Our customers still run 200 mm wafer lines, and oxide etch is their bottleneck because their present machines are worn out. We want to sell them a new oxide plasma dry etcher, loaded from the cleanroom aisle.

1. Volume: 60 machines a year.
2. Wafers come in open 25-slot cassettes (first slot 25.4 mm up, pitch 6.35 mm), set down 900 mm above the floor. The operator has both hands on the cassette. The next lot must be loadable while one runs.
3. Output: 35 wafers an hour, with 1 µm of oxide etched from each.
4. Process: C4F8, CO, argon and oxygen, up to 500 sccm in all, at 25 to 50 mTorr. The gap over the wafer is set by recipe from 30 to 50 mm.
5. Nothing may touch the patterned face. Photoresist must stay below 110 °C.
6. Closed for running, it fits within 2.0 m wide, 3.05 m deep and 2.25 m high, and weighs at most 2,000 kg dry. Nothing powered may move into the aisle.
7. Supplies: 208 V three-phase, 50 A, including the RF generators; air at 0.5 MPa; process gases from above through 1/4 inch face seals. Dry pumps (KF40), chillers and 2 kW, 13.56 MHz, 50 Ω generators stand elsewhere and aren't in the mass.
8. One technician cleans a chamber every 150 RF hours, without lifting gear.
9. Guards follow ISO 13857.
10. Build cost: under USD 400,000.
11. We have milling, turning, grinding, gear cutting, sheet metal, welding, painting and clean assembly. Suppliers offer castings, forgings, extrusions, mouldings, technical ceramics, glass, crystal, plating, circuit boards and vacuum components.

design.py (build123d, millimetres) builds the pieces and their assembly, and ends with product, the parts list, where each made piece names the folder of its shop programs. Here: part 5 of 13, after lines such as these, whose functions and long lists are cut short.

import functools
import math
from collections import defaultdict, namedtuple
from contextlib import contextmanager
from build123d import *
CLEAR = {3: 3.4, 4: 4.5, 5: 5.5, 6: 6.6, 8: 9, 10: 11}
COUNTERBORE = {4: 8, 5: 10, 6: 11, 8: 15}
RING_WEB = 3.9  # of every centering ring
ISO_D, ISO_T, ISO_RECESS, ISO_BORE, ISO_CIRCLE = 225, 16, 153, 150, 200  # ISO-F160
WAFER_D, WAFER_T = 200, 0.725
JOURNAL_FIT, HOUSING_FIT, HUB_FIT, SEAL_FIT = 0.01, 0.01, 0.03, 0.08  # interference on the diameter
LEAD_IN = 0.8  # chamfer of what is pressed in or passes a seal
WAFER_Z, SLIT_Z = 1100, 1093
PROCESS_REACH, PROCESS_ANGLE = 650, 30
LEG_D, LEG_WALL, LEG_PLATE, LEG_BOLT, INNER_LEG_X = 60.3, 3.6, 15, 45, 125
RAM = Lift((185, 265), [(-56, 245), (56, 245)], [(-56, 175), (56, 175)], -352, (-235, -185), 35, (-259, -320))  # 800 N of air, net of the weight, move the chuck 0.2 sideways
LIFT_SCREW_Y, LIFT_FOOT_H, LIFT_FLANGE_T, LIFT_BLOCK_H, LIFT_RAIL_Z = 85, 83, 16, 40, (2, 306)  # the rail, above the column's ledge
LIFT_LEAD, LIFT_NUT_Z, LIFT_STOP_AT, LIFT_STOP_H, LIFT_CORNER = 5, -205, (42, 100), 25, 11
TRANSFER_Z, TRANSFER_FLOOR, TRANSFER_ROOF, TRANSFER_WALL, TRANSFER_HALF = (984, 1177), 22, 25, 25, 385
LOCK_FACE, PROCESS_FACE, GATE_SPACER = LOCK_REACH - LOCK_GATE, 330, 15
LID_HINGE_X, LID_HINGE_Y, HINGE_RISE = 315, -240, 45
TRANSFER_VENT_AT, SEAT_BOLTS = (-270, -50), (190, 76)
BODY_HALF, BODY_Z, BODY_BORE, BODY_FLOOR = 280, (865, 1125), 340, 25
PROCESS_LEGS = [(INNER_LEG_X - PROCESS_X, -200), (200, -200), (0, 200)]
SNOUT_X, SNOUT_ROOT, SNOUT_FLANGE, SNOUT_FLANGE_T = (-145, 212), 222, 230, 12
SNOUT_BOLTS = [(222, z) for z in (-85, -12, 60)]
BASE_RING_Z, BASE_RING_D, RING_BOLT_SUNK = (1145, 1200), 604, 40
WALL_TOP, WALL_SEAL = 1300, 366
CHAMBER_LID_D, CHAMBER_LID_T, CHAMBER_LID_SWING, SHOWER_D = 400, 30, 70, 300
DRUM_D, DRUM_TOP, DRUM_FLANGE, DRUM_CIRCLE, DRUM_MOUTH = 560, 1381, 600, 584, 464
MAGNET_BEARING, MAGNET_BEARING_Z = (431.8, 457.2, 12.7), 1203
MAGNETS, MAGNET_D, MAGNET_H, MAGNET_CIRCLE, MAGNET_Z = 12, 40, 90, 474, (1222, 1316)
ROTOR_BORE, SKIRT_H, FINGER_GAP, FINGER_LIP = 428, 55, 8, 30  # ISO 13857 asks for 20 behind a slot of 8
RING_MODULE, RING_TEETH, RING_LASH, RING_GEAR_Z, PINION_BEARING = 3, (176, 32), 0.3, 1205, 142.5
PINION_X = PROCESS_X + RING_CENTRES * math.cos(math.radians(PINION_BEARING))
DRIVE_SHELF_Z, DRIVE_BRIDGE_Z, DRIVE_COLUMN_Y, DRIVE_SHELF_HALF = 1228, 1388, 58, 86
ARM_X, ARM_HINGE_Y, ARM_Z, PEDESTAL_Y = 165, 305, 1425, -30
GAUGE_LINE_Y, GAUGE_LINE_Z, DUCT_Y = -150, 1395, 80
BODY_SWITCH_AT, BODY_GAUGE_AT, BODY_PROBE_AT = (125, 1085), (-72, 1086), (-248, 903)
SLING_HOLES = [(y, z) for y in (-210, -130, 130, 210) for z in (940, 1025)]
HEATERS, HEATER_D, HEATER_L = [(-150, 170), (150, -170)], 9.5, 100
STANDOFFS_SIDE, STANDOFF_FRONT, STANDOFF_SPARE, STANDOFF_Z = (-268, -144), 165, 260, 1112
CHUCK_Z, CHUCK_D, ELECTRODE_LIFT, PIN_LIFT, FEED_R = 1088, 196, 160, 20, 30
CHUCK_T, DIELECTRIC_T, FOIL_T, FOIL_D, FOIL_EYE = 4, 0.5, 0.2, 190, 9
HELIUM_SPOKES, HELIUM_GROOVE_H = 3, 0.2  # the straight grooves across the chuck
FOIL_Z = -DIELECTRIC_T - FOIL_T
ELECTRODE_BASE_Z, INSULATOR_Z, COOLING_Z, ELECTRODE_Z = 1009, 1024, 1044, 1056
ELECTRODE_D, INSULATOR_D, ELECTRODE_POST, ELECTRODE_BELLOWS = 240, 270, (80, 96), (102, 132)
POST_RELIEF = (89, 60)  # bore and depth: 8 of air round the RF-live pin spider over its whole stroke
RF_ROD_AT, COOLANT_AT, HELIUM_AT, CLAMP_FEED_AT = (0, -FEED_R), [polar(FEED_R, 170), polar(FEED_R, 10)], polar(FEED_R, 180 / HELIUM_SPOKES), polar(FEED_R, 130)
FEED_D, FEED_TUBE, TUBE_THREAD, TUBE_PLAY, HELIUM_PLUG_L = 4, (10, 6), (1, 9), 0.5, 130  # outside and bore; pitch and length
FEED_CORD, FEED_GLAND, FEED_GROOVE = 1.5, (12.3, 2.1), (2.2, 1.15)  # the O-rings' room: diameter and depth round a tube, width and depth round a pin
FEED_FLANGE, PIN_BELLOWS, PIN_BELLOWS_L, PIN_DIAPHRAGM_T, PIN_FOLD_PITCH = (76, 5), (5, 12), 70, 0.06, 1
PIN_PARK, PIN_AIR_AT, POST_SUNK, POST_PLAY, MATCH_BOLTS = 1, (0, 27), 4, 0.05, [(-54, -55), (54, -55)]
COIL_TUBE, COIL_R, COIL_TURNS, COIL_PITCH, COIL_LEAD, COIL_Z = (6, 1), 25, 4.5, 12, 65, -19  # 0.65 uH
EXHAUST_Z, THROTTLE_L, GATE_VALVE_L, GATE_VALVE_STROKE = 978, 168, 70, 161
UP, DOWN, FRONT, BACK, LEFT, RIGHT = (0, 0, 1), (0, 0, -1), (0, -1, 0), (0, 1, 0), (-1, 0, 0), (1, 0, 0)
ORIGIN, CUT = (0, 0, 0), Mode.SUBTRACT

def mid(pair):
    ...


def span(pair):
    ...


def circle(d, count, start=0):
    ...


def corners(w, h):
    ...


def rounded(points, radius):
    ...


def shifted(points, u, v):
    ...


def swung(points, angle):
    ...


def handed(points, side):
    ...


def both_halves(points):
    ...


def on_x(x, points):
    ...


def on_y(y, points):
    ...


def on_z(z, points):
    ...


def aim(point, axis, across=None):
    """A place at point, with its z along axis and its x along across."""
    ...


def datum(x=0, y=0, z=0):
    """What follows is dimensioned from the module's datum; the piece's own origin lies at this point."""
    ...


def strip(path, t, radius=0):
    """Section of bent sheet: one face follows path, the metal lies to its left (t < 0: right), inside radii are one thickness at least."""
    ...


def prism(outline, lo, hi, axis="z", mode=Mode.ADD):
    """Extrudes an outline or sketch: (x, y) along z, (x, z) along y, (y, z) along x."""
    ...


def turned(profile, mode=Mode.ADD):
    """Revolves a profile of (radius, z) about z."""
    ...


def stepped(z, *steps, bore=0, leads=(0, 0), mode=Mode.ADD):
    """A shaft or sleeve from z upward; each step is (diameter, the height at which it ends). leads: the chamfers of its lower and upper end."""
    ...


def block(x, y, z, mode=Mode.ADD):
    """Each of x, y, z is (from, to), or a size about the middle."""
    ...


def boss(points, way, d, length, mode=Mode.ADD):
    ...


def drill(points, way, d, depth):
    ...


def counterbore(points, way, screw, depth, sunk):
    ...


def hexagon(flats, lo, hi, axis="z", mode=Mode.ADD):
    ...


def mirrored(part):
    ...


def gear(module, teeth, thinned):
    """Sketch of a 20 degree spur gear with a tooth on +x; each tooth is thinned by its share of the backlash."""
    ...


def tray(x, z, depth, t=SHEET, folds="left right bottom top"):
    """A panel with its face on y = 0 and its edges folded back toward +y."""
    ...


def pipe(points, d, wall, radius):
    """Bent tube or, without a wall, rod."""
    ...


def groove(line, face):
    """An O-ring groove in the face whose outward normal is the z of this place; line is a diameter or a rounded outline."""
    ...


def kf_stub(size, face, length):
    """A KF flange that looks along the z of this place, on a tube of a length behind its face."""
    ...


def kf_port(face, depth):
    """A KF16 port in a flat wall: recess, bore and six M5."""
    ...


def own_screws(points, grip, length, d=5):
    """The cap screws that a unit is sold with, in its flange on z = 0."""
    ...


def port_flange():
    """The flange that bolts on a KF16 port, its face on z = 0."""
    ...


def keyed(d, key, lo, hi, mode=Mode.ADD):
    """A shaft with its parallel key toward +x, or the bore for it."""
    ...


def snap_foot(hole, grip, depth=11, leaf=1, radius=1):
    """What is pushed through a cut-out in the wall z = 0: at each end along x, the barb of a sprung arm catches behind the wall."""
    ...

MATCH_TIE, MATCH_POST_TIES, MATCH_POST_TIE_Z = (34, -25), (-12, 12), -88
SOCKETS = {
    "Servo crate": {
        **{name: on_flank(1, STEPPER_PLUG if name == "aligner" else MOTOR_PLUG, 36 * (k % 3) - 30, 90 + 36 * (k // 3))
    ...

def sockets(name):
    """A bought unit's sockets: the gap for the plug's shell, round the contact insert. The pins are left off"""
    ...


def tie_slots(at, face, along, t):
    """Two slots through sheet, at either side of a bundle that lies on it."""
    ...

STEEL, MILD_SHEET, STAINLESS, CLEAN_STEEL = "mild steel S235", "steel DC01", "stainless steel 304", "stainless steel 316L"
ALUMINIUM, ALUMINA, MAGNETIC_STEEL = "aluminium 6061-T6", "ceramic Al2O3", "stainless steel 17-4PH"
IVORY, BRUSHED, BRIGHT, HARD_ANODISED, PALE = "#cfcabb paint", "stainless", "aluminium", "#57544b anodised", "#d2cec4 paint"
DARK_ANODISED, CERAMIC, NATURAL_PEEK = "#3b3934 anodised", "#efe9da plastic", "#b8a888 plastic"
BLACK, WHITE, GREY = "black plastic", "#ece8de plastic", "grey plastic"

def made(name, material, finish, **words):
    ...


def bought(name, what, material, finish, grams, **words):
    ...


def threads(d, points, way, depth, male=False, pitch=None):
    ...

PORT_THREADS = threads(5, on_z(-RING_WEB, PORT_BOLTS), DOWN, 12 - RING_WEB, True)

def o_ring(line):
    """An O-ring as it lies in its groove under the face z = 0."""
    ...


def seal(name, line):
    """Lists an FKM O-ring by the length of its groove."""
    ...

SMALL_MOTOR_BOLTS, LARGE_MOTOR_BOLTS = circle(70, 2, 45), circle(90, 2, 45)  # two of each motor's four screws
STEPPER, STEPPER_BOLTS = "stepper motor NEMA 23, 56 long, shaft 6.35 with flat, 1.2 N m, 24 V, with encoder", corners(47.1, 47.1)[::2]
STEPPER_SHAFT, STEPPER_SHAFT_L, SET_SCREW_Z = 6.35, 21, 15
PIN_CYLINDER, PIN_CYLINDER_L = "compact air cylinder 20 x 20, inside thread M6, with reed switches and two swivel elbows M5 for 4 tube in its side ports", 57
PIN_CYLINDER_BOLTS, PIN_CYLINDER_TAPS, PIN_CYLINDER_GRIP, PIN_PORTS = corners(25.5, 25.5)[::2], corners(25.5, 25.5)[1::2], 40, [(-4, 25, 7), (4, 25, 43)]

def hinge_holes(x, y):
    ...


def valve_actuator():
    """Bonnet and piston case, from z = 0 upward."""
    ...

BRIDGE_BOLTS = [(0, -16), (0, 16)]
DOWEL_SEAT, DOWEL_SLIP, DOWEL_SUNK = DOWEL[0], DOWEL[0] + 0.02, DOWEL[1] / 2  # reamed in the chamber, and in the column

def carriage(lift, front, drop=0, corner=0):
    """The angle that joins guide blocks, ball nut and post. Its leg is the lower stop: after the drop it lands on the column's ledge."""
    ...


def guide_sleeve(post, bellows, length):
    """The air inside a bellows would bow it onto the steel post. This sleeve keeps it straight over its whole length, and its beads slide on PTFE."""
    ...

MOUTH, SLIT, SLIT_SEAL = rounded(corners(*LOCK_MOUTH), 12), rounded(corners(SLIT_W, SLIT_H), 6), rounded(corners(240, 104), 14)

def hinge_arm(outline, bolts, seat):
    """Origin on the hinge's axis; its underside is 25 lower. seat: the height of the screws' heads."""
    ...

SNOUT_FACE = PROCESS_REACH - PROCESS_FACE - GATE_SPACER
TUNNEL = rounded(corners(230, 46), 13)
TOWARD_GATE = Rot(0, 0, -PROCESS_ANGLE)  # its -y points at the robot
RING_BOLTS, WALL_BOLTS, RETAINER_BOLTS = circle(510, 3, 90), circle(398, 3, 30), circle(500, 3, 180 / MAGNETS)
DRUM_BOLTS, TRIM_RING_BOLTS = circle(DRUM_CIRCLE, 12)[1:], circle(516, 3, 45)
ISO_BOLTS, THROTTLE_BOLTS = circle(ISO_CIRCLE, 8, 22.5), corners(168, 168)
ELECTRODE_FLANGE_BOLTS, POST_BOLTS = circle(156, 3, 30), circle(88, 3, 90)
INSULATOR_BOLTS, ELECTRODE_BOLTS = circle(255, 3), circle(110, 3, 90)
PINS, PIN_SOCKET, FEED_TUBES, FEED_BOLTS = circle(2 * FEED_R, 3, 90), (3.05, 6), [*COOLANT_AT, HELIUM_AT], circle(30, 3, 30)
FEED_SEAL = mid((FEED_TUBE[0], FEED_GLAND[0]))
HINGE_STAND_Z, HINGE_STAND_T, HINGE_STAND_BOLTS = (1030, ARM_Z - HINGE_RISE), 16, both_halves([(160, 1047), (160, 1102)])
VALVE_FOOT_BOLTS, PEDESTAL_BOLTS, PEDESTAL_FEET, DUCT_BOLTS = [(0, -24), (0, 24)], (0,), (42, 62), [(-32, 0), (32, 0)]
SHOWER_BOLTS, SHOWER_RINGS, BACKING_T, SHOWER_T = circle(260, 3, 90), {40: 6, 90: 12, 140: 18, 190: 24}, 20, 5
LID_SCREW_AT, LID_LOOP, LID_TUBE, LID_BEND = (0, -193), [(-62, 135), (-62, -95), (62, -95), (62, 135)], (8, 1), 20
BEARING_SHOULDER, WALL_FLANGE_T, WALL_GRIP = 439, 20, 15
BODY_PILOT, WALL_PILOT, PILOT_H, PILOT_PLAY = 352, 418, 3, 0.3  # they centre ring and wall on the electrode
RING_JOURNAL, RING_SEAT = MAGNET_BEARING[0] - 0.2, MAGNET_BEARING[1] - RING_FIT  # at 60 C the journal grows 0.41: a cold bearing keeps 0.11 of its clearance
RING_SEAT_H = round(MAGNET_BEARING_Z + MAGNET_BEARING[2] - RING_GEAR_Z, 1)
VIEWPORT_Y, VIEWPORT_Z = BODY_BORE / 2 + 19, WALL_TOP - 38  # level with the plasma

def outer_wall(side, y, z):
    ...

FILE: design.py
@made("Right chamber body", ALUMINIUM, DARK_ANODISED)
def make_right_chamber_body():
    bottom, top = BODY_Z
    with BuildPart() as body, datum(z=bottom):
        prism(rounded(corners(2 * BODY_HALF, 2 * BODY_HALF), 3), bottom, top)
        stepped(top, (540, BASE_RING_Z[0]))
        with Locations(TOWARD_GATE):
            block(SNOUT_X, (-SNOUT_FACE, -150), (TRANSFER_Z[0], top))
            block(SNOUT_X, (-SNOUT_FACE, -SNOUT_ROOT), TRANSFER_Z)
            block((0, SNOUT_FLANGE), (-SNOUT_FACE, SNOUT_FLANGE_T - SNOUT_FACE), TRANSFER_Z)
            block(600, (-500, -SNOUT_FACE), (bottom, TRANSFER_Z[1]), CUT)
            fillet([edge for edge in body.edges().filter_by(Axis.Z) if abs(edge.length - (BASE_RING_Z[0] - top)) < 0.01 and edge.center().Y < 0], 5)
            with Locations(aim((0, -SNOUT_FACE, SLIT_Z), FRONT, RIGHT)):
                prism(TUNNEL, -200, 0, mode=CUT)
                groove(SLIT_SEAL, Pos())
                drill(on_z(0, corners(*SEAT_BOLTS)), DOWN, 6, 19)
                drill(on_z(0, SNOUT_BOLTS), DOWN, CLEAR[6], SNOUT_FLANGE_T)
            drill(on_z(BASE_RING_Z[0], RING_BOLTS), DOWN, 8, 20)
        stepped(bottom, (ELECTRODE_BELLOWS[0] + 3, bottom + BODY_FLOOR), (BODY_BORE, BASE_RING_Z[0]), mode=CUT)
        stepped(BASE_RING_Z[0] - PILOT_H - 0.5, (BODY_PILOT, BASE_RING_Z[0]), mode=CUT)
        groove(WALL_SEAL, Pos(0, 0, BASE_RING_Z[0]))
        counterbore(on_z(bottom, swung(ELECTRODE_FLANGE_BOLTS, -90)), UP, 6, BODY_FLOOR, 8)
        drill(on_z(bottom, swung(RAM.bolts, -90) + shifted(PROCESS_LEGS, 0, LEG_BOLT)), UP, 10, 19)
        drill(on_z(bottom, swung(RAM.dowels, -90)), UP, DOWEL_SEAT, DOWEL_SUNK + 2)
        with Locations(aim((0, BODY_HALF, EXHAUST_Z), BACK, RIGHT)):
            drill([ORIGIN], DOWN, ISO_BORE, 180)
            drill(on_z(0, THROTTLE_BOLTS), DOWN, 10, 24)
        drill(on_y(BODY_HALF, HINGE_STAND_BOLTS), FRONT, 8, 24)
        kf_port(aim((BODY_SWITCH_AT[0], -BODY_HALF, BODY_SWITCH_AT[1]), FRONT, RIGHT), 190)
        kf_port(outer_wall(1, *BODY_GAUGE_AT), 140)
        drill(on_x(BODY_HALF, SLING_HOLES), LEFT, 10, 20)
        drill(on_z(bottom, HEATERS), UP, 12, 16)
        drill(on_z(bottom, HEATERS), UP, HEATER_D + 0.1, HEATER_L + 2)
        drill(on_x(BODY_HALF, [(y, STANDOFF_Z) for y in STANDOFFS_SIDE]), LEFT, 4, 10)
        drill([(x, -BODY_HALF, STANDOFF_Z) for x in (STANDOFF_FRONT, STANDOFF_SPARE)], BACK, 4, 10)
        drill(on_x(BODY_HALF, [BODY_PROBE_AT]), LEFT, 8, 20)
    return body.part


@made("Left chamber body", ALUMINIUM, DARK_ANODISED)
def make_left_chamber_body():
    return mirrored(make_right_chamber_body())


@made("Gate spacer", ALUMINIUM, HARD_ANODISED)
def make_gate_spacer():
    with BuildPart() as spacer:
        block((SNOUT_X[0], SNOUT_FLANGE), GATE_SPACER, [z - SLIT_Z for z in TRANSFER_Z])
        prism(SLIT, -GATE_SPACER, GATE_SPACER, "y", CUT)
        drill(on_y(-GATE_SPACER / 2, corners(*SEAT_BOLTS)), BACK, CLEAR[6], GATE_SPACER)
        drill(on_y(-GATE_SPACER / 2, SNOUT_BOLTS), BACK, 6, GATE_SPACER)
    return spacer.part


@bought("Stand-off", "insulating stand-off 12 x 18, stud M4", "PTFE", WHITE, 5, threads=threads(4, [ORIGIN], DOWN, 7, True))
def make_stand_off():
    with BuildPart() as post:
        turned([(0, -7), (2, -7), (2, 0), (6, 0), (6, 18, 1), (0, 18)])
    return post.part


@bought("Wall probe", "screw-in thermocouple M8, type K", STAINLESS, BRUSHED, 70, threads=threads(8, [ORIGIN], DOWN, 16, True))
def make_wall_probe():
    with BuildPart() as probe:
        stepped(-16, (8, 0), (34, 10), (6, 34))
        hexagon(13, 10, 22)
    return probe.part


@bought("Wall heater", "screw-in cartridge heater M12, 9.5 x 100, 208 V 400 W, with thermostat and thermal fuse", STAINLESS, BRUSHED, 85, threads=threads(12, [ORIGIN], UP, 10, True))
def make_wall_heater():
    with BuildPart() as heater:
        stepped(-24, (13, 0), (12, 10), (HEATER_D, HEATER_L), leads=(0, LEAD_IN))
        hexagon(17, -7, 0)
    return heater.part


@made("Base ring", ALUMINIUM, BRIGHT)
def make_base_ring():
    bottom, top = BASE_RING_Z
    with BuildPart() as ring, datum(z=bottom):
        stepped(bottom - PILOT_H, (BODY_PILOT - PILOT_PLAY, bottom), (BASE_RING_D, top), bore=BODY_BORE, leads=(LEAD_IN, 0))
        stepped(top, (BEARING_SHOULDER, MAGNET_BEARING_Z), (RING_JOURNAL, MAGNET_BEARING_Z + 12), bore=WALL_PILOT, leads=(0, LEAD_IN))
        block(BASE_RING_D, (-BASE_RING_D, 0.5 - SNOUT_ROOT), (bottom, TRANSFER_Z[1] + 0.5), CUT)
        groove(WALL_SEAL, Pos(0, 0, top))
        counterbore(on_z(top, RING_BOLTS), DOWN, 8, top - bottom, RING_BOLT_SUNK)
        drill(on_z(top, WALL_BOLTS), DOWN, 6, 14)
        drill(on_z(top, circle(DRUM_CIRCLE, 24, 7.5)), DOWN, 5, 14)
    return ring.part


@made("Upper wall", ALUMINIUM, HARD_ANODISED)
def make_upper_wall():
    """The lip of its flange holds the magnet bearing's inner ring down."""
    top, lip = WALL_TOP - BASE_RING_Z[1], MAGNET_BEARING_Z + MAGNET_BEARING[2] - BASE_RING_Z[1]
    with BuildPart() as wall:
        stepped(0, (WALL_PILOT - PILOT_PLAY, lip), (BEARING_SHOULDER, WALL_FLANGE_T), (CHAMBER_LID_D, top), bore=BODY_BORE, leads=(LEAD_IN, 0))
        drill([(0, 0, top)], DOWN, BODY_BORE + 13, 4)  # the liner's lip
        groove(WALL_SEAL, Pos(0, 0, top))
        drill(on_z(0, WALL_BOLTS), UP, CLEAR[6], WALL_FLANGE_T)
        drill(on_z(top, WALL_BOLTS), DOWN, 16, top - WALL_GRIP)  # flutes for the key
        drill(on_z(top, [p for side in (1, -1) for p in swung([LID_SCREW_AT], side * PROCESS_ANGLE)]), DOWN, 5, 23)
        with Locations(aim((0, VIEWPORT_Y, VIEWPORT_Z - BASE_RING_Z[1]), BACK)):
            stepped(-25, (6, -14), (12, 0), (26, 12), mode=CUT)
    return wall.part


@made("Wall liner", ALUMINIUM, HARD_ANODISED)
def make_wall_liner():
    with BuildPart() as liner:
        stepped(-150, (BODY_BORE - 1, -4), (BODY_BORE + 12, -0.2), bore=BODY_BORE - 10)
        stepped(-150, (BODY_BORE - 10, 0), leads=(3, 0), mode=CUT)  # leads the baffle in
        drill([(0, BODY_BORE / 2, VIEWPORT_Z - WALL_TOP)], FRONT, 12, 10)
    return liner.part


LIGHT_GUIDE_AT = (0, -80, 15)  # its socket; the rigid guide passes between the turning magnet and the lid


@bought("Endpoint window", "screw-in viewport M12, quartz rod, O-ring under its head, and a swivelling light guide with an SMA socket", STAINLESS, BRUSHED, 25, threads=threads(12, [ORIGIN], DOWN, 8, True))
def make_endpoint_window():
    """The rod's face lies 1 behind the bore, and is wiped there whenever the liner is out."""
    with BuildPart() as port:
        stepped(-18, (5, -8), (12, 0), (14, 19), leads=(0, 1))
        hexagon(16, 0, 6)
        boss([LIGHT_GUIDE_AT], BACK, 4, -LIGHT_GUIDE_AT[1])
    return port.part


@seal("Wall seal", WALL_SEAL)
def make_wall_seal():
    return o_ring(WALL_SEAL)


@seal("Flange seal", 176)
def make_flange_seal():
    return o_ring(176)


@made("Ring gear", "steel C45", "steel")
def make_ring_gear():
    top = MAGNET_Z[0] - RING_GEAR_Z
    with BuildPart() as wheel:
        prism(gear(RING_MODULE, RING_TEETH[0], RING_LASH / 2), 0, top)
        stepped(0, (RING_SEAT, RING_SEAT_H), (447, top), leads=(LEAD_IN, 0), mode=CUT)
        drill(on_z(0, RETAINER_BOLTS), UP, 8, top)
    return wheel.part


@made("Magnet carrier", ALUMINIUM, BRIGHT)
def make_magnet_carrier():
    top = span(MAGNET_Z)
    with BuildPart() as carrier:
        stepped(0, (528, top), bore=ROTOR_BORE)
        drill(on_z(top, circle(MAGNET_CIRCLE, MAGNETS)), DOWN, MAGNET_D + 0.2, MAGNET_H)
        drill(on_z(top, RETAINER_BOLTS), DOWN, CLEAR[8], top)
    return carrier.part


@bought("Magnet set", f"dipole ring set: {MAGNETS} NdFeB cylinders {MAGNET_D} x {MAGNET_H}, magnetised across, nickel plated, matched and bonded at their angles to a stainless index ring", "magnet NdFeB", "nickel", 11800)
def make_magnet_set():
    """North turns twice on the way round, which gives an even field across the wafer."""
    with BuildPart() as ring:
        stepped(0, (528, 3), bore=436)
        with PolarLocations(MAGNET_CIRCLE / 2, MAGNETS):
            stepped(-MAGNET_H, (MAGNET_D, 0), leads=(LEAD_IN, 0))
        drill(on_z(0, RETAINER_BOLTS), UP, CLEAR[8], 3)
    return ring.part


DRUM_T, DRUM_NOTCH, DRUM_NOTCH_H = 2, shifted(rounded(corners(100, 2 * DRIVE_SHELF_HALF + 2), 10), DRUM_D / 2, 0), 25


@made("Magnet cover", MILD_SHEET, "chrome")
def make_magnet_cover():
    """A plated steel shield; the pinion enters toward +x."""
    top, r, t = DRUM_TOP - BASE_RING_Z[1], DRUM_D / 2, DRUM_T
    with BuildPart() as cover:
        turned([(DRUM_FLANGE / 2, 0), (DRUM_FLANGE / 2, t), (r, t, 3), (r, top, 6 + t), (245, top), (245, top - t), (r - t, top - t, 6), (r - t, 0, 3 + t)])
        prism(DRUM_NOTCH, 0, DRUM_NOTCH_H, mode=CUT)
        drill(on_z(0, DRUM_BOLTS), UP, CLEAR[5], t)
        drill(on_z(top, TRIM_RING_BOLTS), DOWN, 4, t)
    return cover.part


TRIM_RING_SEAM = swung(shifted(corners(80, 1), 240, 0), 135)


@made("Cover ring", ALUMINIUM, BRIGHT)
def make_cover_ring():
    """Its skirt turns in over the rotor and down inside it, and leaves the lid only the room that it swings through."""
    mouth, throat, ledge = DRUM_MOUTH / 2, CHAMBER_LID_D / 2 + FINGER_GAP, 3 - SKIRT_H
    foot = ledge - FINGER_LIP
    with BuildPart() as ring:
        turned([(throat, foot), (throat + 3, foot), (throat + 3, -SKIRT_H), (mouth + 3, -SKIRT_H), (mouth + 3, 0), (270, 0), (270, 3), (mouth, 3, 2), (mouth, ledge), (throat, ledge, 2)])
        drill(on_z(0, TRIM_RING_BOLTS), UP, CLEAR[4], 3)
        prism(TRIM_RING_SEAM, foot, 3, mode=CUT)
    return ring.part


@made("Magnet pinion", "steel C45", "steel")
def make_magnet_pinion():
    with BuildPart() as pinion:
        prism(gear(RING_MODULE, RING_TEETH[1], RING_LASH / 2), 0, 16)
        keyed(20 - HUB_FIT, 6, 0, 16, CUT)
    return pinion.part


@made("Pinion shaft", STAINLESS, BRUSHED)
def make_pinion_shaft():
    top = DRIVE_BRIDGE_Z + 6 - RING_GEAR_Z
    with BuildPart() as shaft:
        stepped(0, (20 + JOURNAL_FIT, DRIVE_SHELF_Z + 12 - RING_GEAR_Z), (26, top - 40), (32, top), leads=(LEAD_IN, 0))
        keyed(19, 6, top - 29, top, CUT)
        prism(rounded(shifted(corners(6 - HUB_FIT, 24), 0, 6.5), 2.5), 6.4, 11, "x", CUT)  # keyseat
    return shaft.part


@bought("Pinion key", "parallel key 6 x 6 x 16, square ends", "steel C45", "steel", 4.5)
def make_pinion_key():
    with BuildPart() as feather:
        block(6, 6, (0, 16))
    return feather.part


@made("Drive bridge", STEEL, IVORY)
def make_drive_bridge():
    with BuildPart() as bridge:
        prism(rounded(both_halves([(PINION_X + 44, -44), (PINION_X + 44, 44), (40, DRIVE_COLUMN_Y + 30)]), 6), 0, 12)
        with Locations((PINION_X, 0, 0), (-PINION_X, 0, 0)):
            drill([ORIGIN], UP, 70, 12)
            drill(on_z(0, handed(LARGE_MOTOR_BOLTS, -1)), UP, 6, 12)
        drill(on_z(0, shifted(BRIDGE_BOLTS, 0, DRIVE_COLUMN_Y)), UP, CLEAR[8], 12)
    return bridge.part


@made("Electrode carriage", ALUMINIUM, BRIGHT)
def make_electrode_carriage():
    """Its recess centres the post. Its long holes relieve the feed tubes of their hoses' side pull, and let them grow when warm."""
    bottom, top = RAM.carriage_z
    seat = top - POST_SUNK - bottom
    with BuildPart() as angle, datum(z=top):
        carriage(RAM, -65, corner=LIFT_CORNER)
        drill([(0, LIFT_SCREW_Y, top)], DOWN, 50, top - LIFT_NUT_Z)
        drill([(0, 0, top)], DOWN, ELECTRODE_POST[1] + POST_PLAY, POST_SUNK)
        counterbore(on_z(bottom, POST_BOLTS), UP, 5, seat, seat - 14)
        counterbore(on_z(bottom, PIN_CYLINDER_TAPS), UP, 6, seat, seat - 11)
        drill(on_z(bottom, [RF_ROD_AT]), UP, 20, seat)
        drill(on_z(bottom, FEED_TUBES), UP, FEED_TUBE[0] + TUBE_PLAY, seat)
        drill(on_z(bottom, [CLAMP_FEED_AT]), UP, 10, seat)
        drill(on_z(bottom, [PIN_AIR_AT]), UP, 16, seat)  # the pin cylinder's two air tubes and its switches' lead
        drill(on_z(bottom, MATCH_BOLTS), UP, 5, 13)
    return angle.part


@made("Electrode post", STAINLESS, BRUSHED)
def make_electrode_post():
    with BuildPart() as post:
        stepped(0, (ELECTRODE_POST[1], ELECTRODE_BASE_Z - POST_Z), bore=ELECTRODE_POST[0])
        drill([(0, 0, ELECTRODE_BASE_Z - POST_Z)], DOWN, *POST_RELIEF)
        drill(on_z(0, POST_BOLTS), UP, 5, 14)
    return post.part


@made("Electrode base", STAINLESS, BRUSHED)
def make_electrode_base():
    top = INSULATOR_Z - ELECTRODE_BASE_Z
    with BuildPart() as base:
        stepped(0, (292, 9), (INSULATOR_D, top), bore=ELECTRODE_POST[0])
        groove(176, Pos(0, 0, top))
        drill(on_z(top, INSULATOR_BOLTS), DOWN, 4, 11)
    return base.part


BELLOWS_Z = BODY_Z[0] + BODY_FLOOR + 14


@made("Electrode bellows", CLEAN_STEEL, BRUSHED)
def make_electrode_bellows():
    with BuildPart() as bellows:
        stepped(0, (ELECTRODE_BELLOWS[1], ELECTRODE_BASE_Z - BELLOWS_Z), bore=ELECTRODE_BELLOWS[0])
    return bellows.part


@made("Electrode flange", STAINLESS, BRUSHED)
def make_electrode_flange():
    with BuildPart() as flange:
        stepped(0, (190, 14), bore=ELECTRODE_BELLOWS[0] + 2)
        groove(176, aim(ORIGIN, DOWN))
        drill(on_z(0, ELECTRODE_FLANGE_BOLTS), UP, 6, 12)
    return flange.part


@made("Electrode sleeve", "PTFE", WHITE)
def make_electrode_sleeve():
    return guide_sleeve(ELECTRODE_POST[1], ELECTRODE_BELLOWS, ELECTRODE_BASE_Z - CARRIAGE_TOP)


@made("Insulator", ALUMINA, CERAMIC)
def make_insulator():
    top = COOLING_Z - INSULATOR_Z
    with BuildPart() as ring:
        stepped(0, (INSULATOR_D, top), bore=ELECTRODE_POST[0])
        counterbore(on_z(top, INSULATOR_BOLTS), DOWN, 4, top, 8)
        counterbore(on_z(0, ELECTRODE_BOLTS), UP, 5, top, 11)
    return ring.part


@made("Cooling plate", ALUMINIUM, HARD_ANODISED, threads=threads(FEED_TUBE[0], on_z(ELECTRODE_Z - COOLING_Z, FEED_TUBES), DOWN, TUBE_THREAD[1] - 1, pitch=TUBE_THREAD[0]))
def make_cooling_plate():
    top = ELECTRODE_Z - COOLING_Z
    with BuildPart() as plate:
        stepped(0, (ELECTRODE_D, top))
        groove(176, aim(ORIGIN, DOWN))
        drill(on_z(0, PINS), UP, 3.4, top)
        with Locations(*on_z(0, PINS)):
            stepped(0, (FEED_SEAL + FEED_GROOVE[0], FEED_GROOVE[1]), bore=FEED_SEAL - FEED_GROOVE[0], mode=CUT)
        drill(on_z(0, FEED_TUBES), UP, FEED_TUBE[0], top)
        drill(on_z(0, FEED_TUBES), UP, FEED_TUBE[0] + TUBE_PLAY, top - TUBE_THREAD[1] + 1)
        drill(on_z(0, FEED_TUBES), UP, *FEED_GLAND)
        drill(on_z(0, FEED_BOLTS), UP, 4, 9.6)
        drill(on_z(0, [CLAMP_FEED_AT]), UP, FEED_D + 0.2, top)
        drill(on_z(0, [RF_ROD_AT]), UP, 10.1, 8)
        drill(on_z(0, ELECTRODE_BOLTS), UP, 5, 9.6)
    return plate.part


@made("Lower electrode", ALUMINIUM, HARD_ANODISED)
def make_lower_electrode():
    top = CHUCK_Z - CHUCK_T - ELECTRODE_Z
    with BuildPart() as electrode:
        stepped(0, (ELECTRODE_D, top - 4), (CHUCK_D, top))
        stepped(0, (176, 12), bore=136, mode=CUT)  # coolant channel
        block(20, (60, 92), (0, 12))  # the dam between inlet and outlet
        for x, y in COOLANT_AT:
            prism(rounded([(x - 4, y - 4), (x + 4, y - 4), (x + 4, 76), (x - 4, 76)], 3.5), 0, 12, mode=CUT)  # the tube's end stops on its edges
        drill(on_z(0, [*PINS, HELIUM_AT]), UP, 3.3, top)
        drill(on_z(0, [CLAMP_FEED_AT]), UP, FEED_D + 0.2, top)
    return electrode.part


@made("Chuck base", ALUMINA, CERAMIC)
def make_chuck_base():
    """Base, foil and dielectric are fired into one plate, with sealing glass over their whole faces. Rim and islands wall the foil in against plasma and helium."""
    with BuildPart() as base:
        stepped(-CHUCK_T, (CHUCK_D, -DIELECTRIC_T))
        drill([(0, 0, FOIL_Z)], UP, FOIL_D + 1, FOIL_T)
        boss(on_z(FOIL_Z, [*PINS, HELIUM_AT]), UP, FOIL_EYE - 1, FOIL_T)
        drill(on_z(0, PINS), DOWN, 3.4, CHUCK_T)
        drill(on_z(0, [HELIUM_AT]), DOWN, 1.5, CHUCK_T)
        drill(on_z(0, [CLAMP_FEED_AT]), DOWN, FEED_D + 0.5, CHUCK_T)
    return base.part


@made("Chuck electrode", "molybdenum", "grey steel")
def make_chuck_electrode():
    with BuildPart() as foil:
        stepped(FOIL_Z, (FOIL_D, -DIELECTRIC_T))
        drill(on_z(FOIL_Z, [*PINS, HELIUM_AT]), UP, FOIL_EYE, FOIL_T)
    return foil.part


@made("Chuck", ALUMINA, "#c9b9a0 plastic")
def make_chuck():
    """The dielectric: 2.5 kV across it hold the wafer with 7.4 kPa, against 5.3 kPa of helium at most. The helium comes up in the floor of a spoke."""
    with BuildPart() as chuck:
        stepped(-DIELECTRIC_T, (CHUCK_D, 0))
        for d in (100, 176):  # helium grooves
            stepped(-HELIUM_GROOVE_H, (d + 2, 0), bore=d - 2, mode=CUT)
        with PolarLocations(0, HELIUM_SPOKES, angular_range=180):
            block(176, 2, (-HELIUM_GROOVE_H, 0), CUT)
        drill(on_z(0, PINS), DOWN, 3.4, DIELECTRIC_T)
        drill(on_z(0, [HELIUM_AT]), DOWN, 1.5, DIELECTRIC_T)
    return chuck.part


@made("Focus ring", "crystal silicon", "grey steel")
def make_focus_ring():
    with BuildPart() as ring:
        stepped(0, (ELECTRODE_D, 9))
        stepped(0, (CHUCK_D + 0.4, 7.7), (WAFER_D + 1.4, 9), mode=CUT)  # wafer pocket 201.4
    return ring.part


@made("Shield ring", "quartz glass", "clear")
def make_shield_ring():
    with BuildPart() as ring:
        stepped(0, (INSULATOR_D, CHUCK_Z - COOLING_Z), bore=ELECTRODE_D + 0.6)
    return ring.part


@made("Baffle", ALUMINIUM, HARD_ANODISED)
def make_baffle():
    """It lifts out for cleaning with the two rings. The ledge that it lies on earths it for RF, by 15 nF across the anodising."""
    with BuildPart() as baffle:
        stepped(0, (BODY_BORE - 14, 3), bore=INSULATOR_D + 0.5)
        with PolarLocations(153.5, 60):
            block(13, 6, (0, 3), CUT)
    return baffle.part


FEED_FLANGE_Z, SPIDER_T = COOLING_Z - FEED_FLANGE[1], 10
SPIDER_Z = FEED_FLANGE_Z - PIN_BELLOWS_L - SPIDER_T
PIN_Z = SPIDER_Z + SPIDER_T - PIN_SOCKET[1]
MATCH_Z, CARRIAGE_TOP = (BODY_Z[0] + z for z in RAM.carriage_z)
POST_Z = CARRIAGE_TOP - POST_SUNK
PIN_ROD_Z, THREAD_RELIEF = POST_Z + PIN_CYLINDER_L + 6, (4.6, 2)
PIN_ROD_L = SPIDER_Z - PIN_ROD_Z


@made("Pin rod", "PEEK", NATURAL_PEEK, threads=threads(6, [ORIGIN], DOWN, 10, True) + threads(6, [(0, 0, PIN_ROD_L)], UP, 10, True))
def make_pin_rod():
    """It parts the live spider from the earthed cylinder."""
    neck, relief = THREAD_RELIEF
    with BuildPart() as rod:
        stepped(-10, (6, -relief), (neck, 0), (10, PIN_ROD_L), (neck, PIN_ROD_L + relief), (6, PIN_ROD_L + 10), leads=(LEAD_IN, LEAD_IN))
    return rod.part

@made("Pin spider", CLEAN_STEEL, BRUSHED, threads=threads(6, [ORIGIN], UP, SPIDER_T))
def make_pin_spider():
    """Each arm closes the foot of a bellows, and carries a pin in a blind socket inside it."""
    half = PIN_BELLOWS[1] / 2 + 0.5
    with BuildPart() as spider:
        prism([p for k in range(3) for p in swung([(FEED_R + half, -half, 6), (FEED_R + half, half, 6), (half / math.sqrt(3), half, 5)], 90 + 120 * k)], 0, SPIDER_T)
        drill(on_z(SPIDER_T, PINS), DOWN, *PIN_SOCKET)
        drill([ORIGIN], UP, 6, SPIDER_T)
    return spider.part


@made("Pin bellows", CLEAN_STEEL, BRUSHED)
def make_pin_bellows():
    """The pin stays in the vacuum, and nothing slides through a seal. The air is outside, so it can't squirm."""
    with BuildPart() as bellows:
        stepped(0, (PIN_BELLOWS[1], PIN_BELLOWS_L), bore=PIN_BELLOWS[0])
    return bellows.part


@made("Feed flange", CLEAN_STEEL, BRUSHED)
def make_feed_flange():
    """The three bellows are welded to it. It squeezes their O-rings on the cooling plate, and shuts in those of the feed tubes."""
    top = FEED_FLANGE[1]
    with BuildPart() as flange:
        stepped(0, FEED_FLANGE)
        for points, d in ((PINS, PIN_BELLOWS[0]), (FEED_TUBES, FEED_TUBE[0] + 0.2), ([RF_ROD_AT], 13), ([CLAMP_FEED_AT], FEED_D + 0.5), (FEED_BOLTS, CLEAR[4])):
            drill(on_z(0, points), UP, d, top)
        drill(on_z(0, FEED_BOLTS), UP, COUNTERBORE[4], 2)
    return flange.part


@made("Lift pin", ALUMINA, CERAMIC)
def make_lift_pin():
    """It parks under the chuck's face. It stands in its socket by its weight, and is changed from above."""
    with BuildPart() as pin:
        stepped(0, (3, CHUCK_Z - PIN_PARK - PIN_Z), leads=(LEAD_IN, LEAD_IN))
    return pin.part


@bought("Feed seal", f"O-ring FKM 9.5 x {FEED_CORD}", "rubber FKM", "black rubber", 0.1)
def make_feed_seal():
    """At rest, and squeezed 23%: on its faces round a pin, on its diameters round a tube."""
    with BuildPart() as ring:
        Torus(FEED_SEAL / 2, FEED_CORD / 2)
    return ring.part


FEED_Z = MATCH_Z - 30


@made("RF rod", ALUMINIUM, BRIGHT)
def make_rf_rod():
    """A screw in its foot clamps the coil's lead."""
    eye = MATCH_Z + COIL_Z - FEED_Z
    with BuildPart() as rod:
        stepped(0, (10, COOLING_Z + 8 - FEED_Z))
        drill([(-5, 0, eye)], RIGHT, COIL_TUBE[0] + 0.1, 10)
        drill([ORIGIN], UP, 4, eye)
    return rod.part


FEED_TUBE_L = ELECTRODE_Z - FEED_Z


@made("Feed tube", "PEEK", NATURAL_PEEK, threads=threads(FEED_TUBE[0], [(0, 0, FEED_TUBE_L)], DOWN, TUBE_THREAD[1], True, TUBE_THREAD[0]))
def make_feed_tube():
    """Two carry the deionised coolant and one the helium; their length parts the live cooling plate from the hoses. Each is held by its thread and sealed by an O-ring."""
    with BuildPart() as tube:
        stepped(0, (FEED_TUBE[0], FEED_TUBE_L), bore=FEED_TUBE[1], leads=(0, 0.5))
    return tube.part


@bought("Helium plug", f"alumina capillary rod 5.9 x {HELIUM_PLUG_L}, seven bores of 0.5", ALUMINA, CERAMIC, 13)
def make_helium_plug():
    """It fills the helium's tube wherever the field is high: 400 V a centimetre under the plate. In these bores 1.3 kPa of helium needs several thousand to light."""
    with BuildPart() as plug:
        stepped(0, (FEED_TUBE[1] - 0.1, HELIUM_PLUG_L))
        drill([ORIGIN, *on_z(0, circle(2.4, 6))], UP, 0.5, HELIUM_PLUG_L)
    return plug.part


@bought("Clamp feed", "high-voltage feed-through 3 kV in a PEEK sleeve, with RF choke and spring contact", "PEEK", NATURAL_PEEK, 22)
def make_clamp_feed():
    """Its tip meets the electrode that lies buried in the chuck."""
    with BuildPart() as feed:
        stepped(0, (8, 26), (FEED_D, CHUCK_Z + FOIL_Z - FEED_Z))
    return feed.part


# The L network that matches the plasma to 50 ohm at 13.56 MHz; z = 0 on the case's roof
MATCH_Y, MATCH_W, MATCH_H = (-170, -8), 240, 130
MATCH_SCREWS, MATCH_SKIRT, MATCH_LIP = [(0, 8 - MATCH_H)], 18, 12
MATCH_FAN_AT, MATCH_FAN_CUT, MATCH_SWITCH_AT = (-56, -50), (68, 68), (-135, MATCH_SKIRT + 16 - MATCH_H)
CAPACITORS = [(RF_ROD_AT[1] - 2 * COIL_R, COIL_Z - COIL_TURNS * COIL_PITCH), (-134, -38)]  # tune, in series; load, to earth
RF_SENSOR_BOSS, RF_PLUG = 10, "M17 1"
CAPACITOR_L, CAPACITOR_D, CAPACITOR_RING, CAPACITOR_PLUG, RF_SENSOR_AT = 120, 48, 60, 14, (58, -92)
N_JACK = 15.88  # N jack


@made("Match coil", "copper", "silver")
def make_match_coil():
    """Origin on its axis, level with the upper lead."""
    (d, wall), drop = COIL_TUBE, COIL_TURNS * COIL_PITCH
    with BuildPart() as coil:
        path = Rot(180, 0, -90) * Edge.make_helix(COIL_PITCH, drop, COIL_R, lefthand=True)
        with BuildSketch(Plane.YZ.shift_origin((0, COIL_R, 0))) as section:
            Circle(d / 2)
            Circle(d / 2 - wall, mode=CUT)
        sweep(section.sketch, path, is_frenet=True)
        extrude(coil.faces().filter_by(GeomType.PLANE), amount=COIL_LEAD, dir=RIGHT)
    return coil.part


@bought("Vacuum capacitor", "variable vacuum capacitor 50 to 1000 pF, 5 kV 60 A, on an insulated stepper drive 24 V", "ceramic and copper", CERAMIC, 820, threads=threads(5, [ORIGIN], UP, 12))
def make_vacuum_capacitor():
    """From the wall: drive, insulator, ring terminal, ceramic, end terminal."""
    with BuildPart() as capacitor:
        prism(rounded(corners(42, 42), 4), 0, 34)
        stepped(34, (28, CAPACITOR_RING - 4), (CAPACITOR_D, CAPACITOR_RING + 4), (CAPACITOR_D - 4, CAPACITOR_L - 10), (CAPACITOR_D, CAPACITOR_L))
        boss([(CAPACITOR_PLUG, 0, 0)], DOWN, 10, 10)
        drill([ORIGIN], UP, 5, 12)
        drill([(0, 0, CAPACITOR_L)], DOWN, COIL_TUBE[0] + 0.2, 8)
        sockets("Vacuum capacitor")
    return capacitor.part


@bought("RF sensor", "phase and magnitude sensor 13.56 MHz, 3 kW, with press-in N jack", "aluminium", "nickel", 110)
def make_rf_sensor():
    with BuildPart() as sensor:
        block(36, (0, 24), 30)
        boss([ORIGIN], FRONT, N_JACK, 18)
        drill([(0, -18, 0)], BACK, 8.1, 9)
        boss([(0, -9, 0)], FRONT, 3, 5)
        block((-38, 0), (0, 24), 30)
        boss([SOCKETS["RF sensor"][""].at], BACK, RF_SENSOR_BOSS, 8)
        sockets("RF sensor")
    return sensor.part


@made("Match case", "aluminium 5052-H32", BRIGHT)
def make_match_case():
    """Its roof on y = 0; z runs along the lift's y."""
    with BuildPart() as case:
        tray((-MATCH_W / 2, MATCH_W / 2), MATCH_Y, MATCH_H, 2)
        drill(on_y(0, MATCH_BOLTS), BACK, CLEAR[5], 2)
        drill(on_y(0, [RF_ROD_AT]), BACK, 24, 2)
        drill([(x, -z, MATCH_Y[0]) for x, z in MATCH_SCREWS], UP, 4, span(MATCH_Y))
        drill([(RF_SENSOR_AT[0], -RF_SENSOR_AT[1], MATCH_Y[0])], UP, N_JACK - SEAL_FIT, 2)
        with Locations(*[(MATCH_W / 2, -z, y) for y, z in CAPACITORS]):
            drill([ORIGIN], LEFT, CLEAR[5], 2)
            drill([(0, CAPACITOR_PLUG, 0)], LEFT, 10.4, 2)
        prism(shifted(rounded(corners(*MATCH_FAN_CUT), 1), -MATCH_FAN_AT[1], MATCH_FAN_AT[0]), -MATCH_W / 2, 2 - MATCH_W / 2, "x", CUT)
        drill([(-MATCH_W / 2, -MATCH_SWITCH_AT[1], MATCH_SWITCH_AT[0])], RIGHT, 4, 2)
        drill([(RF_SENSOR_AT[0] + SOCKETS["RF sensor"][""].at[0], -RF_SENSOR_AT[1], MATCH_Y[0])], UP, RF_SENSOR_BOSS + 0.4, 2)
        for x, z in both_halves([MATCH_TIE]):
            tie_slots((x, -z, MATCH_Y[0]), DOWN, BACK, 2)
        for x in MATCH_POST_TIES:
            tie_slots((x, -MATCH_POST_TIE_Z, MATCH_Y[1]), UP, BACK, 2)
    return case.part


@made("Match cover", "aluminium 5052-H32", BRIGHT)
def make_match_cover():
    """Its four bare skirts lap the case, so that no seam is open to RF; one has a lip for the interlock switch to look at. The fan's air leaves under the capacitors."""
    front, back, half = MATCH_Y[0] - 2, MATCH_Y[1] + 2, MATCH_W / 2 + 2
    with BuildPart() as cover:
        prism(strip([(front, MATCH_SKIRT), (front, -4), (back, -4), (back, MATCH_SKIRT)], 2), 4 - half, half - 4, "x")
        prism(strip([(-half - MATCH_LIP, MATCH_SKIRT - 2), (-half, MATCH_SKIRT - 2), (-half, -4), (half, -4), (half, MATCH_SKIRT)], 2), front + 4, back - 4, "y")
        drill(on_y(front, shifted(MATCH_SCREWS, 0, MATCH_H)), BACK, CLEAR[4], back - front)
        drill([(30 + 10 * row, mid(MATCH_Y) + 10 * k, -4) for row in range(8) for k in range(-5, 6)], UP, 5, 2)
    return cover.part


@bought("Match fan", "snap-in fan 80 x 80 with EMC screen, 24 V 3 W, 40 m3/h", "PA6", BLACK, 130)
def make_match_fan():
    """It blows on the coil, whose 85 W then warm it by 60 K."""
    with BuildPart() as unit:
        snap_foot(MATCH_FAN_CUT, 2)
        prism(rounded(corners(80, 80), 4), 0, 22)
        drill([(0, 0, 20)], DOWN, 60, 31)
        drill(on_z(20, [p for d, count in ((24, 8), (38, 13), (52, 18)) for p in circle(d, count)]), UP, 6, 2)
    return unit.part


@made("Chamber lid", ALUMINIUM, HARD_ANODISED)
def make_chamber_lid():
    half = LID_TUBE[0] / 2 + 0.1
    (x, front), (_, rear) = LID_LOOP[2:]
    channel = both_halves([(x + half, front - half, LID_BEND + half), (x + half, rear + half, 4), (x - half, rear + half, 4), (x - half, front + half, LID_BEND - half)])
    with BuildPart() as lid:
        stepped(0, (CHAMBER_LID_D, CHAMBER_LID_T))
        drill(on_z(0, SHOWER_BOLTS), UP, CLEAR[6], CHAMBER_LID_T)
        drill(on_z(0, [LID_SCREW_AT]), UP, CLEAR[5], CHAMBER_LID_T)
        with Locations((0, 0, CHAMBER_LID_T)):
            stepped(-CHAMBER_LID_T, (6, -19), (16, 0), mode=CUT)
            prism(channel, -LID_TUBE[0], 0, mode=CUT)
            drill([(0, GAUGE_LINE_Y - 5, 0)], DOWN, 6, CHAMBER_LID_T)
            drill(on_z(0, shifted(VALVE_FOOT_BOLTS, 0, GAUGE_LINE_Y) + shifted(DUCT_BOLTS, 0, DUCT_Y)), DOWN, 5, 13)
            drill(on_z(0, both_halves([(ARM_X, PEDESTAL_Y + y) for y in PEDESTAL_FEET])), DOWN, 8, 18)
    return lid.part


LID_TUBE_PATH = [(*LID_LOOP[0], 45), *on_z(0, LID_LOOP), (*LID_LOOP[-1], 45)]


@made("Lid cooling tube", "copper", "copper")
def make_lid_cooling_tube():
    """It is potted in the lid with heat-conducting epoxy: 35 W/K to the water."""
    with BuildPart() as tube:
        pipe(LID_TUBE_PATH, *LID_TUBE, LID_BEND)
    return tube.part


SHOWER_HOLES = [p for d, count in SHOWER_RINGS.items() for p in circle(d, count)]


@made("Backing plate", ALUMINIUM, HARD_ANODISED)
def make_backing_plate():
    """Spokes and rings spread the gas. The silicon is bonded to the lands between them with conductive elastomer, and the two are
    changed as one. Its screws come through the lid from the air side, so that the plasma sees no steel."""
    with BuildPart() as plate:
        stepped(0, (SHOWER_D, BACKING_T), bore=7)
        for d in SHOWER_RINGS:
            stepped(0, (d + 8, 5), bore=d - 8, mode=CUT)
        with PolarLocations(0, 3, angular_range=180):
            block(max(SHOWER_RINGS), 8, (0, 5), CUT)
        groove(176, Pos(0, 0, BACKING_T))
        drill(on_z(BACKING_T, SHOWER_BOLTS), DOWN, 6, 13)
    return plate.part


@made("Showerhead", "crystal silicon", "grey steel")
def make_showerhead():
    with BuildPart() as plate:
        stepped(0, (SHOWER_D, SHOWER_T))
        drill(on_z(0, SHOWER_HOLES), UP, 0.8, SHOWER_T)
    return plate.part


@bought("Gas inlet", "face-seal 1/4 male to M16 with O-ring", CLEAN_STEEL, BRUSHED, 70, threads=threads(16, [ORIGIN], DOWN, 16, True))
def make_gas_inlet():
    with BuildPart() as inlet:
        stepped(-16, (16, 0), (14.29, 21), (12.2, 25.8))
        hexagon(22, 0, 10)
        drill([(0, 0, -16)], UP, 4.6, 42)
    return inlet.part


@made("Duct spigot", ALUMINIUM, BRIGHT)
def make_duct_spigot():
    """The gas box's exhaust draws the air from round the lid's gas fittings in by the slot in its foot."""
    with BuildPart() as spigot:
        stepped(0, (78, 15), (40, 45), bore=34)
        block(30, 80, (0, 6), CUT)
        drill(on_z(0, DUCT_BOLTS), UP, CLEAR[5], 15)
    return spigot.part


NIPPLE_HALF, ELBOW_LEG = 28, 40
LID_TOP, PEDESTAL_FOOT_T = WALL_TOP + CHAMBER_LID_T, 16
VALVE_LEG, VALVE_BONNET_Z = 30, 26
VALVE_OFFSET = NIPPLE_HALF + RING_WEB + VALVE_LEG


@bought("Air valve", "two-port bellows angle valve, air to open, normally closed; outlet KF16, inlet on a foot with O-ring and two screws M5", CLEAN_STEEL, BRIGHT, 1100,
        threads=threads(5, on_z(0, VALVE_FOOT_BOLTS), DOWN, 10, True))
def make_air_valve():
    """The only way from the chamber to the lid's manometer. Its seat is the standpipe's mouth, drawn open; it shuts before the chamber is vented."""
    rise, x = GAUGE_LINE_Z - LID_TOP, -VALVE_OFFSET
    with BuildPart() as body:
        prism(rounded(corners(30, 62), 6), 0, 6)
        block((x - 12, 12), 24, (0, 12))
        boss([(x, 0, 0)], UP, 19, rise)
        with Locations((x, 0, rise)):
            block(32, 32, (-16, VALVE_BONNET_Z))
            with Locations((0, 0, VALVE_BONNET_Z)):
                valve_actuator()
            kf_stub(16, aim((VALVE_LEG, 0, 0), RIGHT), 15)
            drill([(16, 0, 0)], LEFT, 16, 26)
        drill([ORIGIN], UP, 16, 10)
        drill([(0, 0, 6)], LEFT, 7, VALVE_OFFSET)
        drill([(x, 0, 2)], UP, 10, rise - 2)
        own_screws(VALVE_FOOT_BOLTS, 6, 16)
    return body.part


@bought("Gauge nipple", f"straight nipple KF16, {2 * NIPPLE_HALF} long", STAINLESS, BRUSHED, 65)
def make_gauge_nipple():
    with BuildPart() as nipple:
        kf_stub(16, aim(ORIGIN, DOWN), NIPPLE_HALF)
        kf_stub(16, aim((0, 0, 2 * NIPPLE_HALF), UP), NIPPLE_HALF)
    return nipple.part


@bought("Gauge elbow", "elbow KF16, 40 legs", STAINLESS, BRUSHED, 80)
def make_gauge_elbow():
    with BuildPart() as elbow:
        pipe([(10 - ELBOW_LEG, 0, 0), ORIGIN, (0, ELBOW_LEG - 10, 0)], 20, 2, 24)
        kf_stub(16, aim((-ELBOW_LEG, 0, 0), LEFT), 10)
        kf_stub(16, aim((0, ELBOW_LEG, 0), BACK), 10)
    return elbow.part


@made("Lid pedestal", ALUMINIUM, BRIGHT)
def make_lid_pedestal():
    top = ARM_Z - 25 - LID_TOP
    with BuildPart() as pedestal:
        prism([(-30, 0), (72, 0), (72, PEDESTAL_FOOT_T), (30, PEDESTAL_FOOT_T, 5), (30, top), (-30, top)], -15, 15, "x")
        drill([(0, y, top) for y in PEDESTAL_BOLTS], DOWN, 8, 21)
        drill([(0, y, 0) for y in PEDESTAL_FEET], UP, CLEAR[8], PEDESTAL_FOOT_T)
    return pedestal.part


GRIP_Y, GRIP_BOLTS_Y, ARM_TOP, ARM_SEAT = 12, (20, 45), -3, -12
LID_SCREW_TURNS, ARM_SWITCH_AT = 27, (105, DRUM_TOP + 19 - ARM_Z)  # the switch looks down on the cover ring


@made("Chamber lid arm", ALUMINIUM, "#8b867b anodised")
def make_chamber_lid_arm():
    """A low bar from the hinge to the pedestal. Its heel meets the hinge's base when the lid is open."""
    reach, heel = ARM_HINGE_Y - PEDESTAL_Y, swung([(-12, 10 - HINGE_RISE), (0, 10 - HINGE_RISE)], -CHAMBER_LID_SWING)
    outline = [(reach + 30, -25), (reach + 30, ARM_TOP, 3), (55, ARM_TOP, 20), (20, 22, 10), (-22, 22, 10), *heel, (-18, -25, 10)]
    with BuildPart() as arm:
        hinge_arm(outline, [reach - y for y in PEDESTAL_BOLTS], ARM_SEAT)
        prism(shifted(both_halves([(6, -7, 4), (14, 0, 6), (24, 0), (24, 5)]), *ARM_SWITCH_AT), -10, 10, "x")
        drill(on_x(-10, [ARM_SWITCH_AT]), RIGHT, 4, 20)
        drill([(0, ARM_HINGE_Y - GRIP_Y - y, ARM_TOP) for y in GRIP_BOLTS_Y], DOWN, 6, 16)
    return arm.part


@made("Lid grip", STAINLESS, BRUSHED)
def make_lid_grip():
    """A round bar along z; its flat toward -x lies on the arm."""
    with BuildPart() as grip:
        turned([(0, -140), (16, -140), (18, -138), (18, 60), (0, 60)])
        block((-18, -12), 36, (-74, 60), CUT)
        block((12, 18), 36, (5, 60), CUT)
        counterbore([(12, 0, y) for y in GRIP_BOLTS_Y], LEFT, 6, 24, 12)
    return grip.part


@made("Hinge stand", ALUMINIUM, BRIGHT)
def make_hinge_stand():
    """A portal over the exhaust, on the chamber's rear wall."""
    bottom, top = HINGE_STAND_Z
    with BuildPart() as stand, datum(0, BODY_HALF, bottom):
        prism(shifted([(0, bottom), (HINGE_STAND_T, bottom), (HINGE_STAND_T, top - 15), (49, top - 15), (49, top), (2, top), (2, BODY_Z[1]), (0, BODY_Z[1])], BODY_HALF, 0), -198, 198, "x")
        prism(both_halves([(125, bottom), (125, top - 50, 20)]), BODY_HALF, BODY_HALF + 20, "y", CUT)
        drill(on_y(BODY_HALF, HINGE_STAND_BOLTS), BACK, CLEAR[8], 20)
        drill(on_z(top, hinge_holes(ARM_X, ARM_HINGE_Y)), DOWN, 6, 15)
    return stand.part


MANIFOLD_OUT, MANIFOLD_PORTS = 84, (-60, 30)


@bought("Gauge valve", "gauge isolation valve on a KF16 port flange with six screws M5, two KF16 ports, air to open", CLEAN_STEEL, BRUSHED, 1375, threads=PORT_THREADS)
def make_gauge_valve():
    """Its flange on z = 0, y up; two KF16 ports look to -x."""
    with BuildPart() as manifold:
        port_flange()
        stepped(8, (22, MANIFOLD_OUT))
        with Locations((0, 0, MANIFOLD_OUT)):
            block(26, (-78, 62), 32)
            with Locations(aim((0, 62, 0), BACK, RIGHT)):
                valve_actuator()
            for y in MANIFOLD_PORTS:
                kf_stub(16, aim((-30, y, 0), LEFT), 18)
                drill([(0, y, 0)], LEFT, 16, 14)
            drill([(0, -70, 0)], BACK, 18, 110)
        drill([ORIGIN], UP, 16, MANIFOLD_OUT)
    return manifold.part


@bought("Pirani gauge", "convection Pirani gauge KF16, with plug", STAINLESS, "chrome", 200)
def make_pirani_gauge():
    with BuildPart() as gauge:
        kf_stub(16, aim(ORIGIN, DOWN), 70)
        boss([(-36, 0, 76)], RIGHT, 27, 90)
        boss([(54, 0, 76)], RIGHT, 34, 40)
        sockets("Pirani gauge")
    return gauge.part


# ---------------------------------------------------------------- pumping

THROTTLE_SEAT = 116
THROTTLE_BOSS = 56


@made("Throttle body", ALUMINIUM, DARK_ANODISED)
def make_throttle_body():
    """Along z from the square flange on the chamber to an ISO-F160 flange; the motor's boss looks to -y."""
    half = THROTTLE_L / 2
    with BuildPart() as body:
        prism(rounded(corners(200, 200), 24), -half, ISO_T - half)
        stepped(-half, (178, half - ISO_T), (ISO_D, half))
        block(THROTTLE_BOSS, (-THROTTLE_SEAT, 0), THROTTLE_BOSS)
        stepped(-half, (ISO_BORE, half - 4.5), (ISO_RECESS, half), mode=CUT)
        groove(176, aim((0, 0, -half), DOWN))
        drill(on_z(-half, THROTTLE_BOLTS) + on_z(half - ISO_T, ISO_BOLTS), UP, CLEAR[10], ISO_T)
        with Locations(aim((0, -THROTTLE_SEAT, 0), BACK, RIGHT)):
            stepped(0, (38.2, 2), (22, 29), (12.2, THROTTLE_SEAT + 84), mode=CUT)
            drill(on_z(0, STEPPER_BOLTS), UP, 4, 10)
            drill([(0, 0, SET_SCREW_Z)], RIGHT, 6, THROTTLE_BOSS / 2)  # reaches the set screw, on the seal's air side
    return body.part


THROTTLE_SCREWS = (-40, 40)
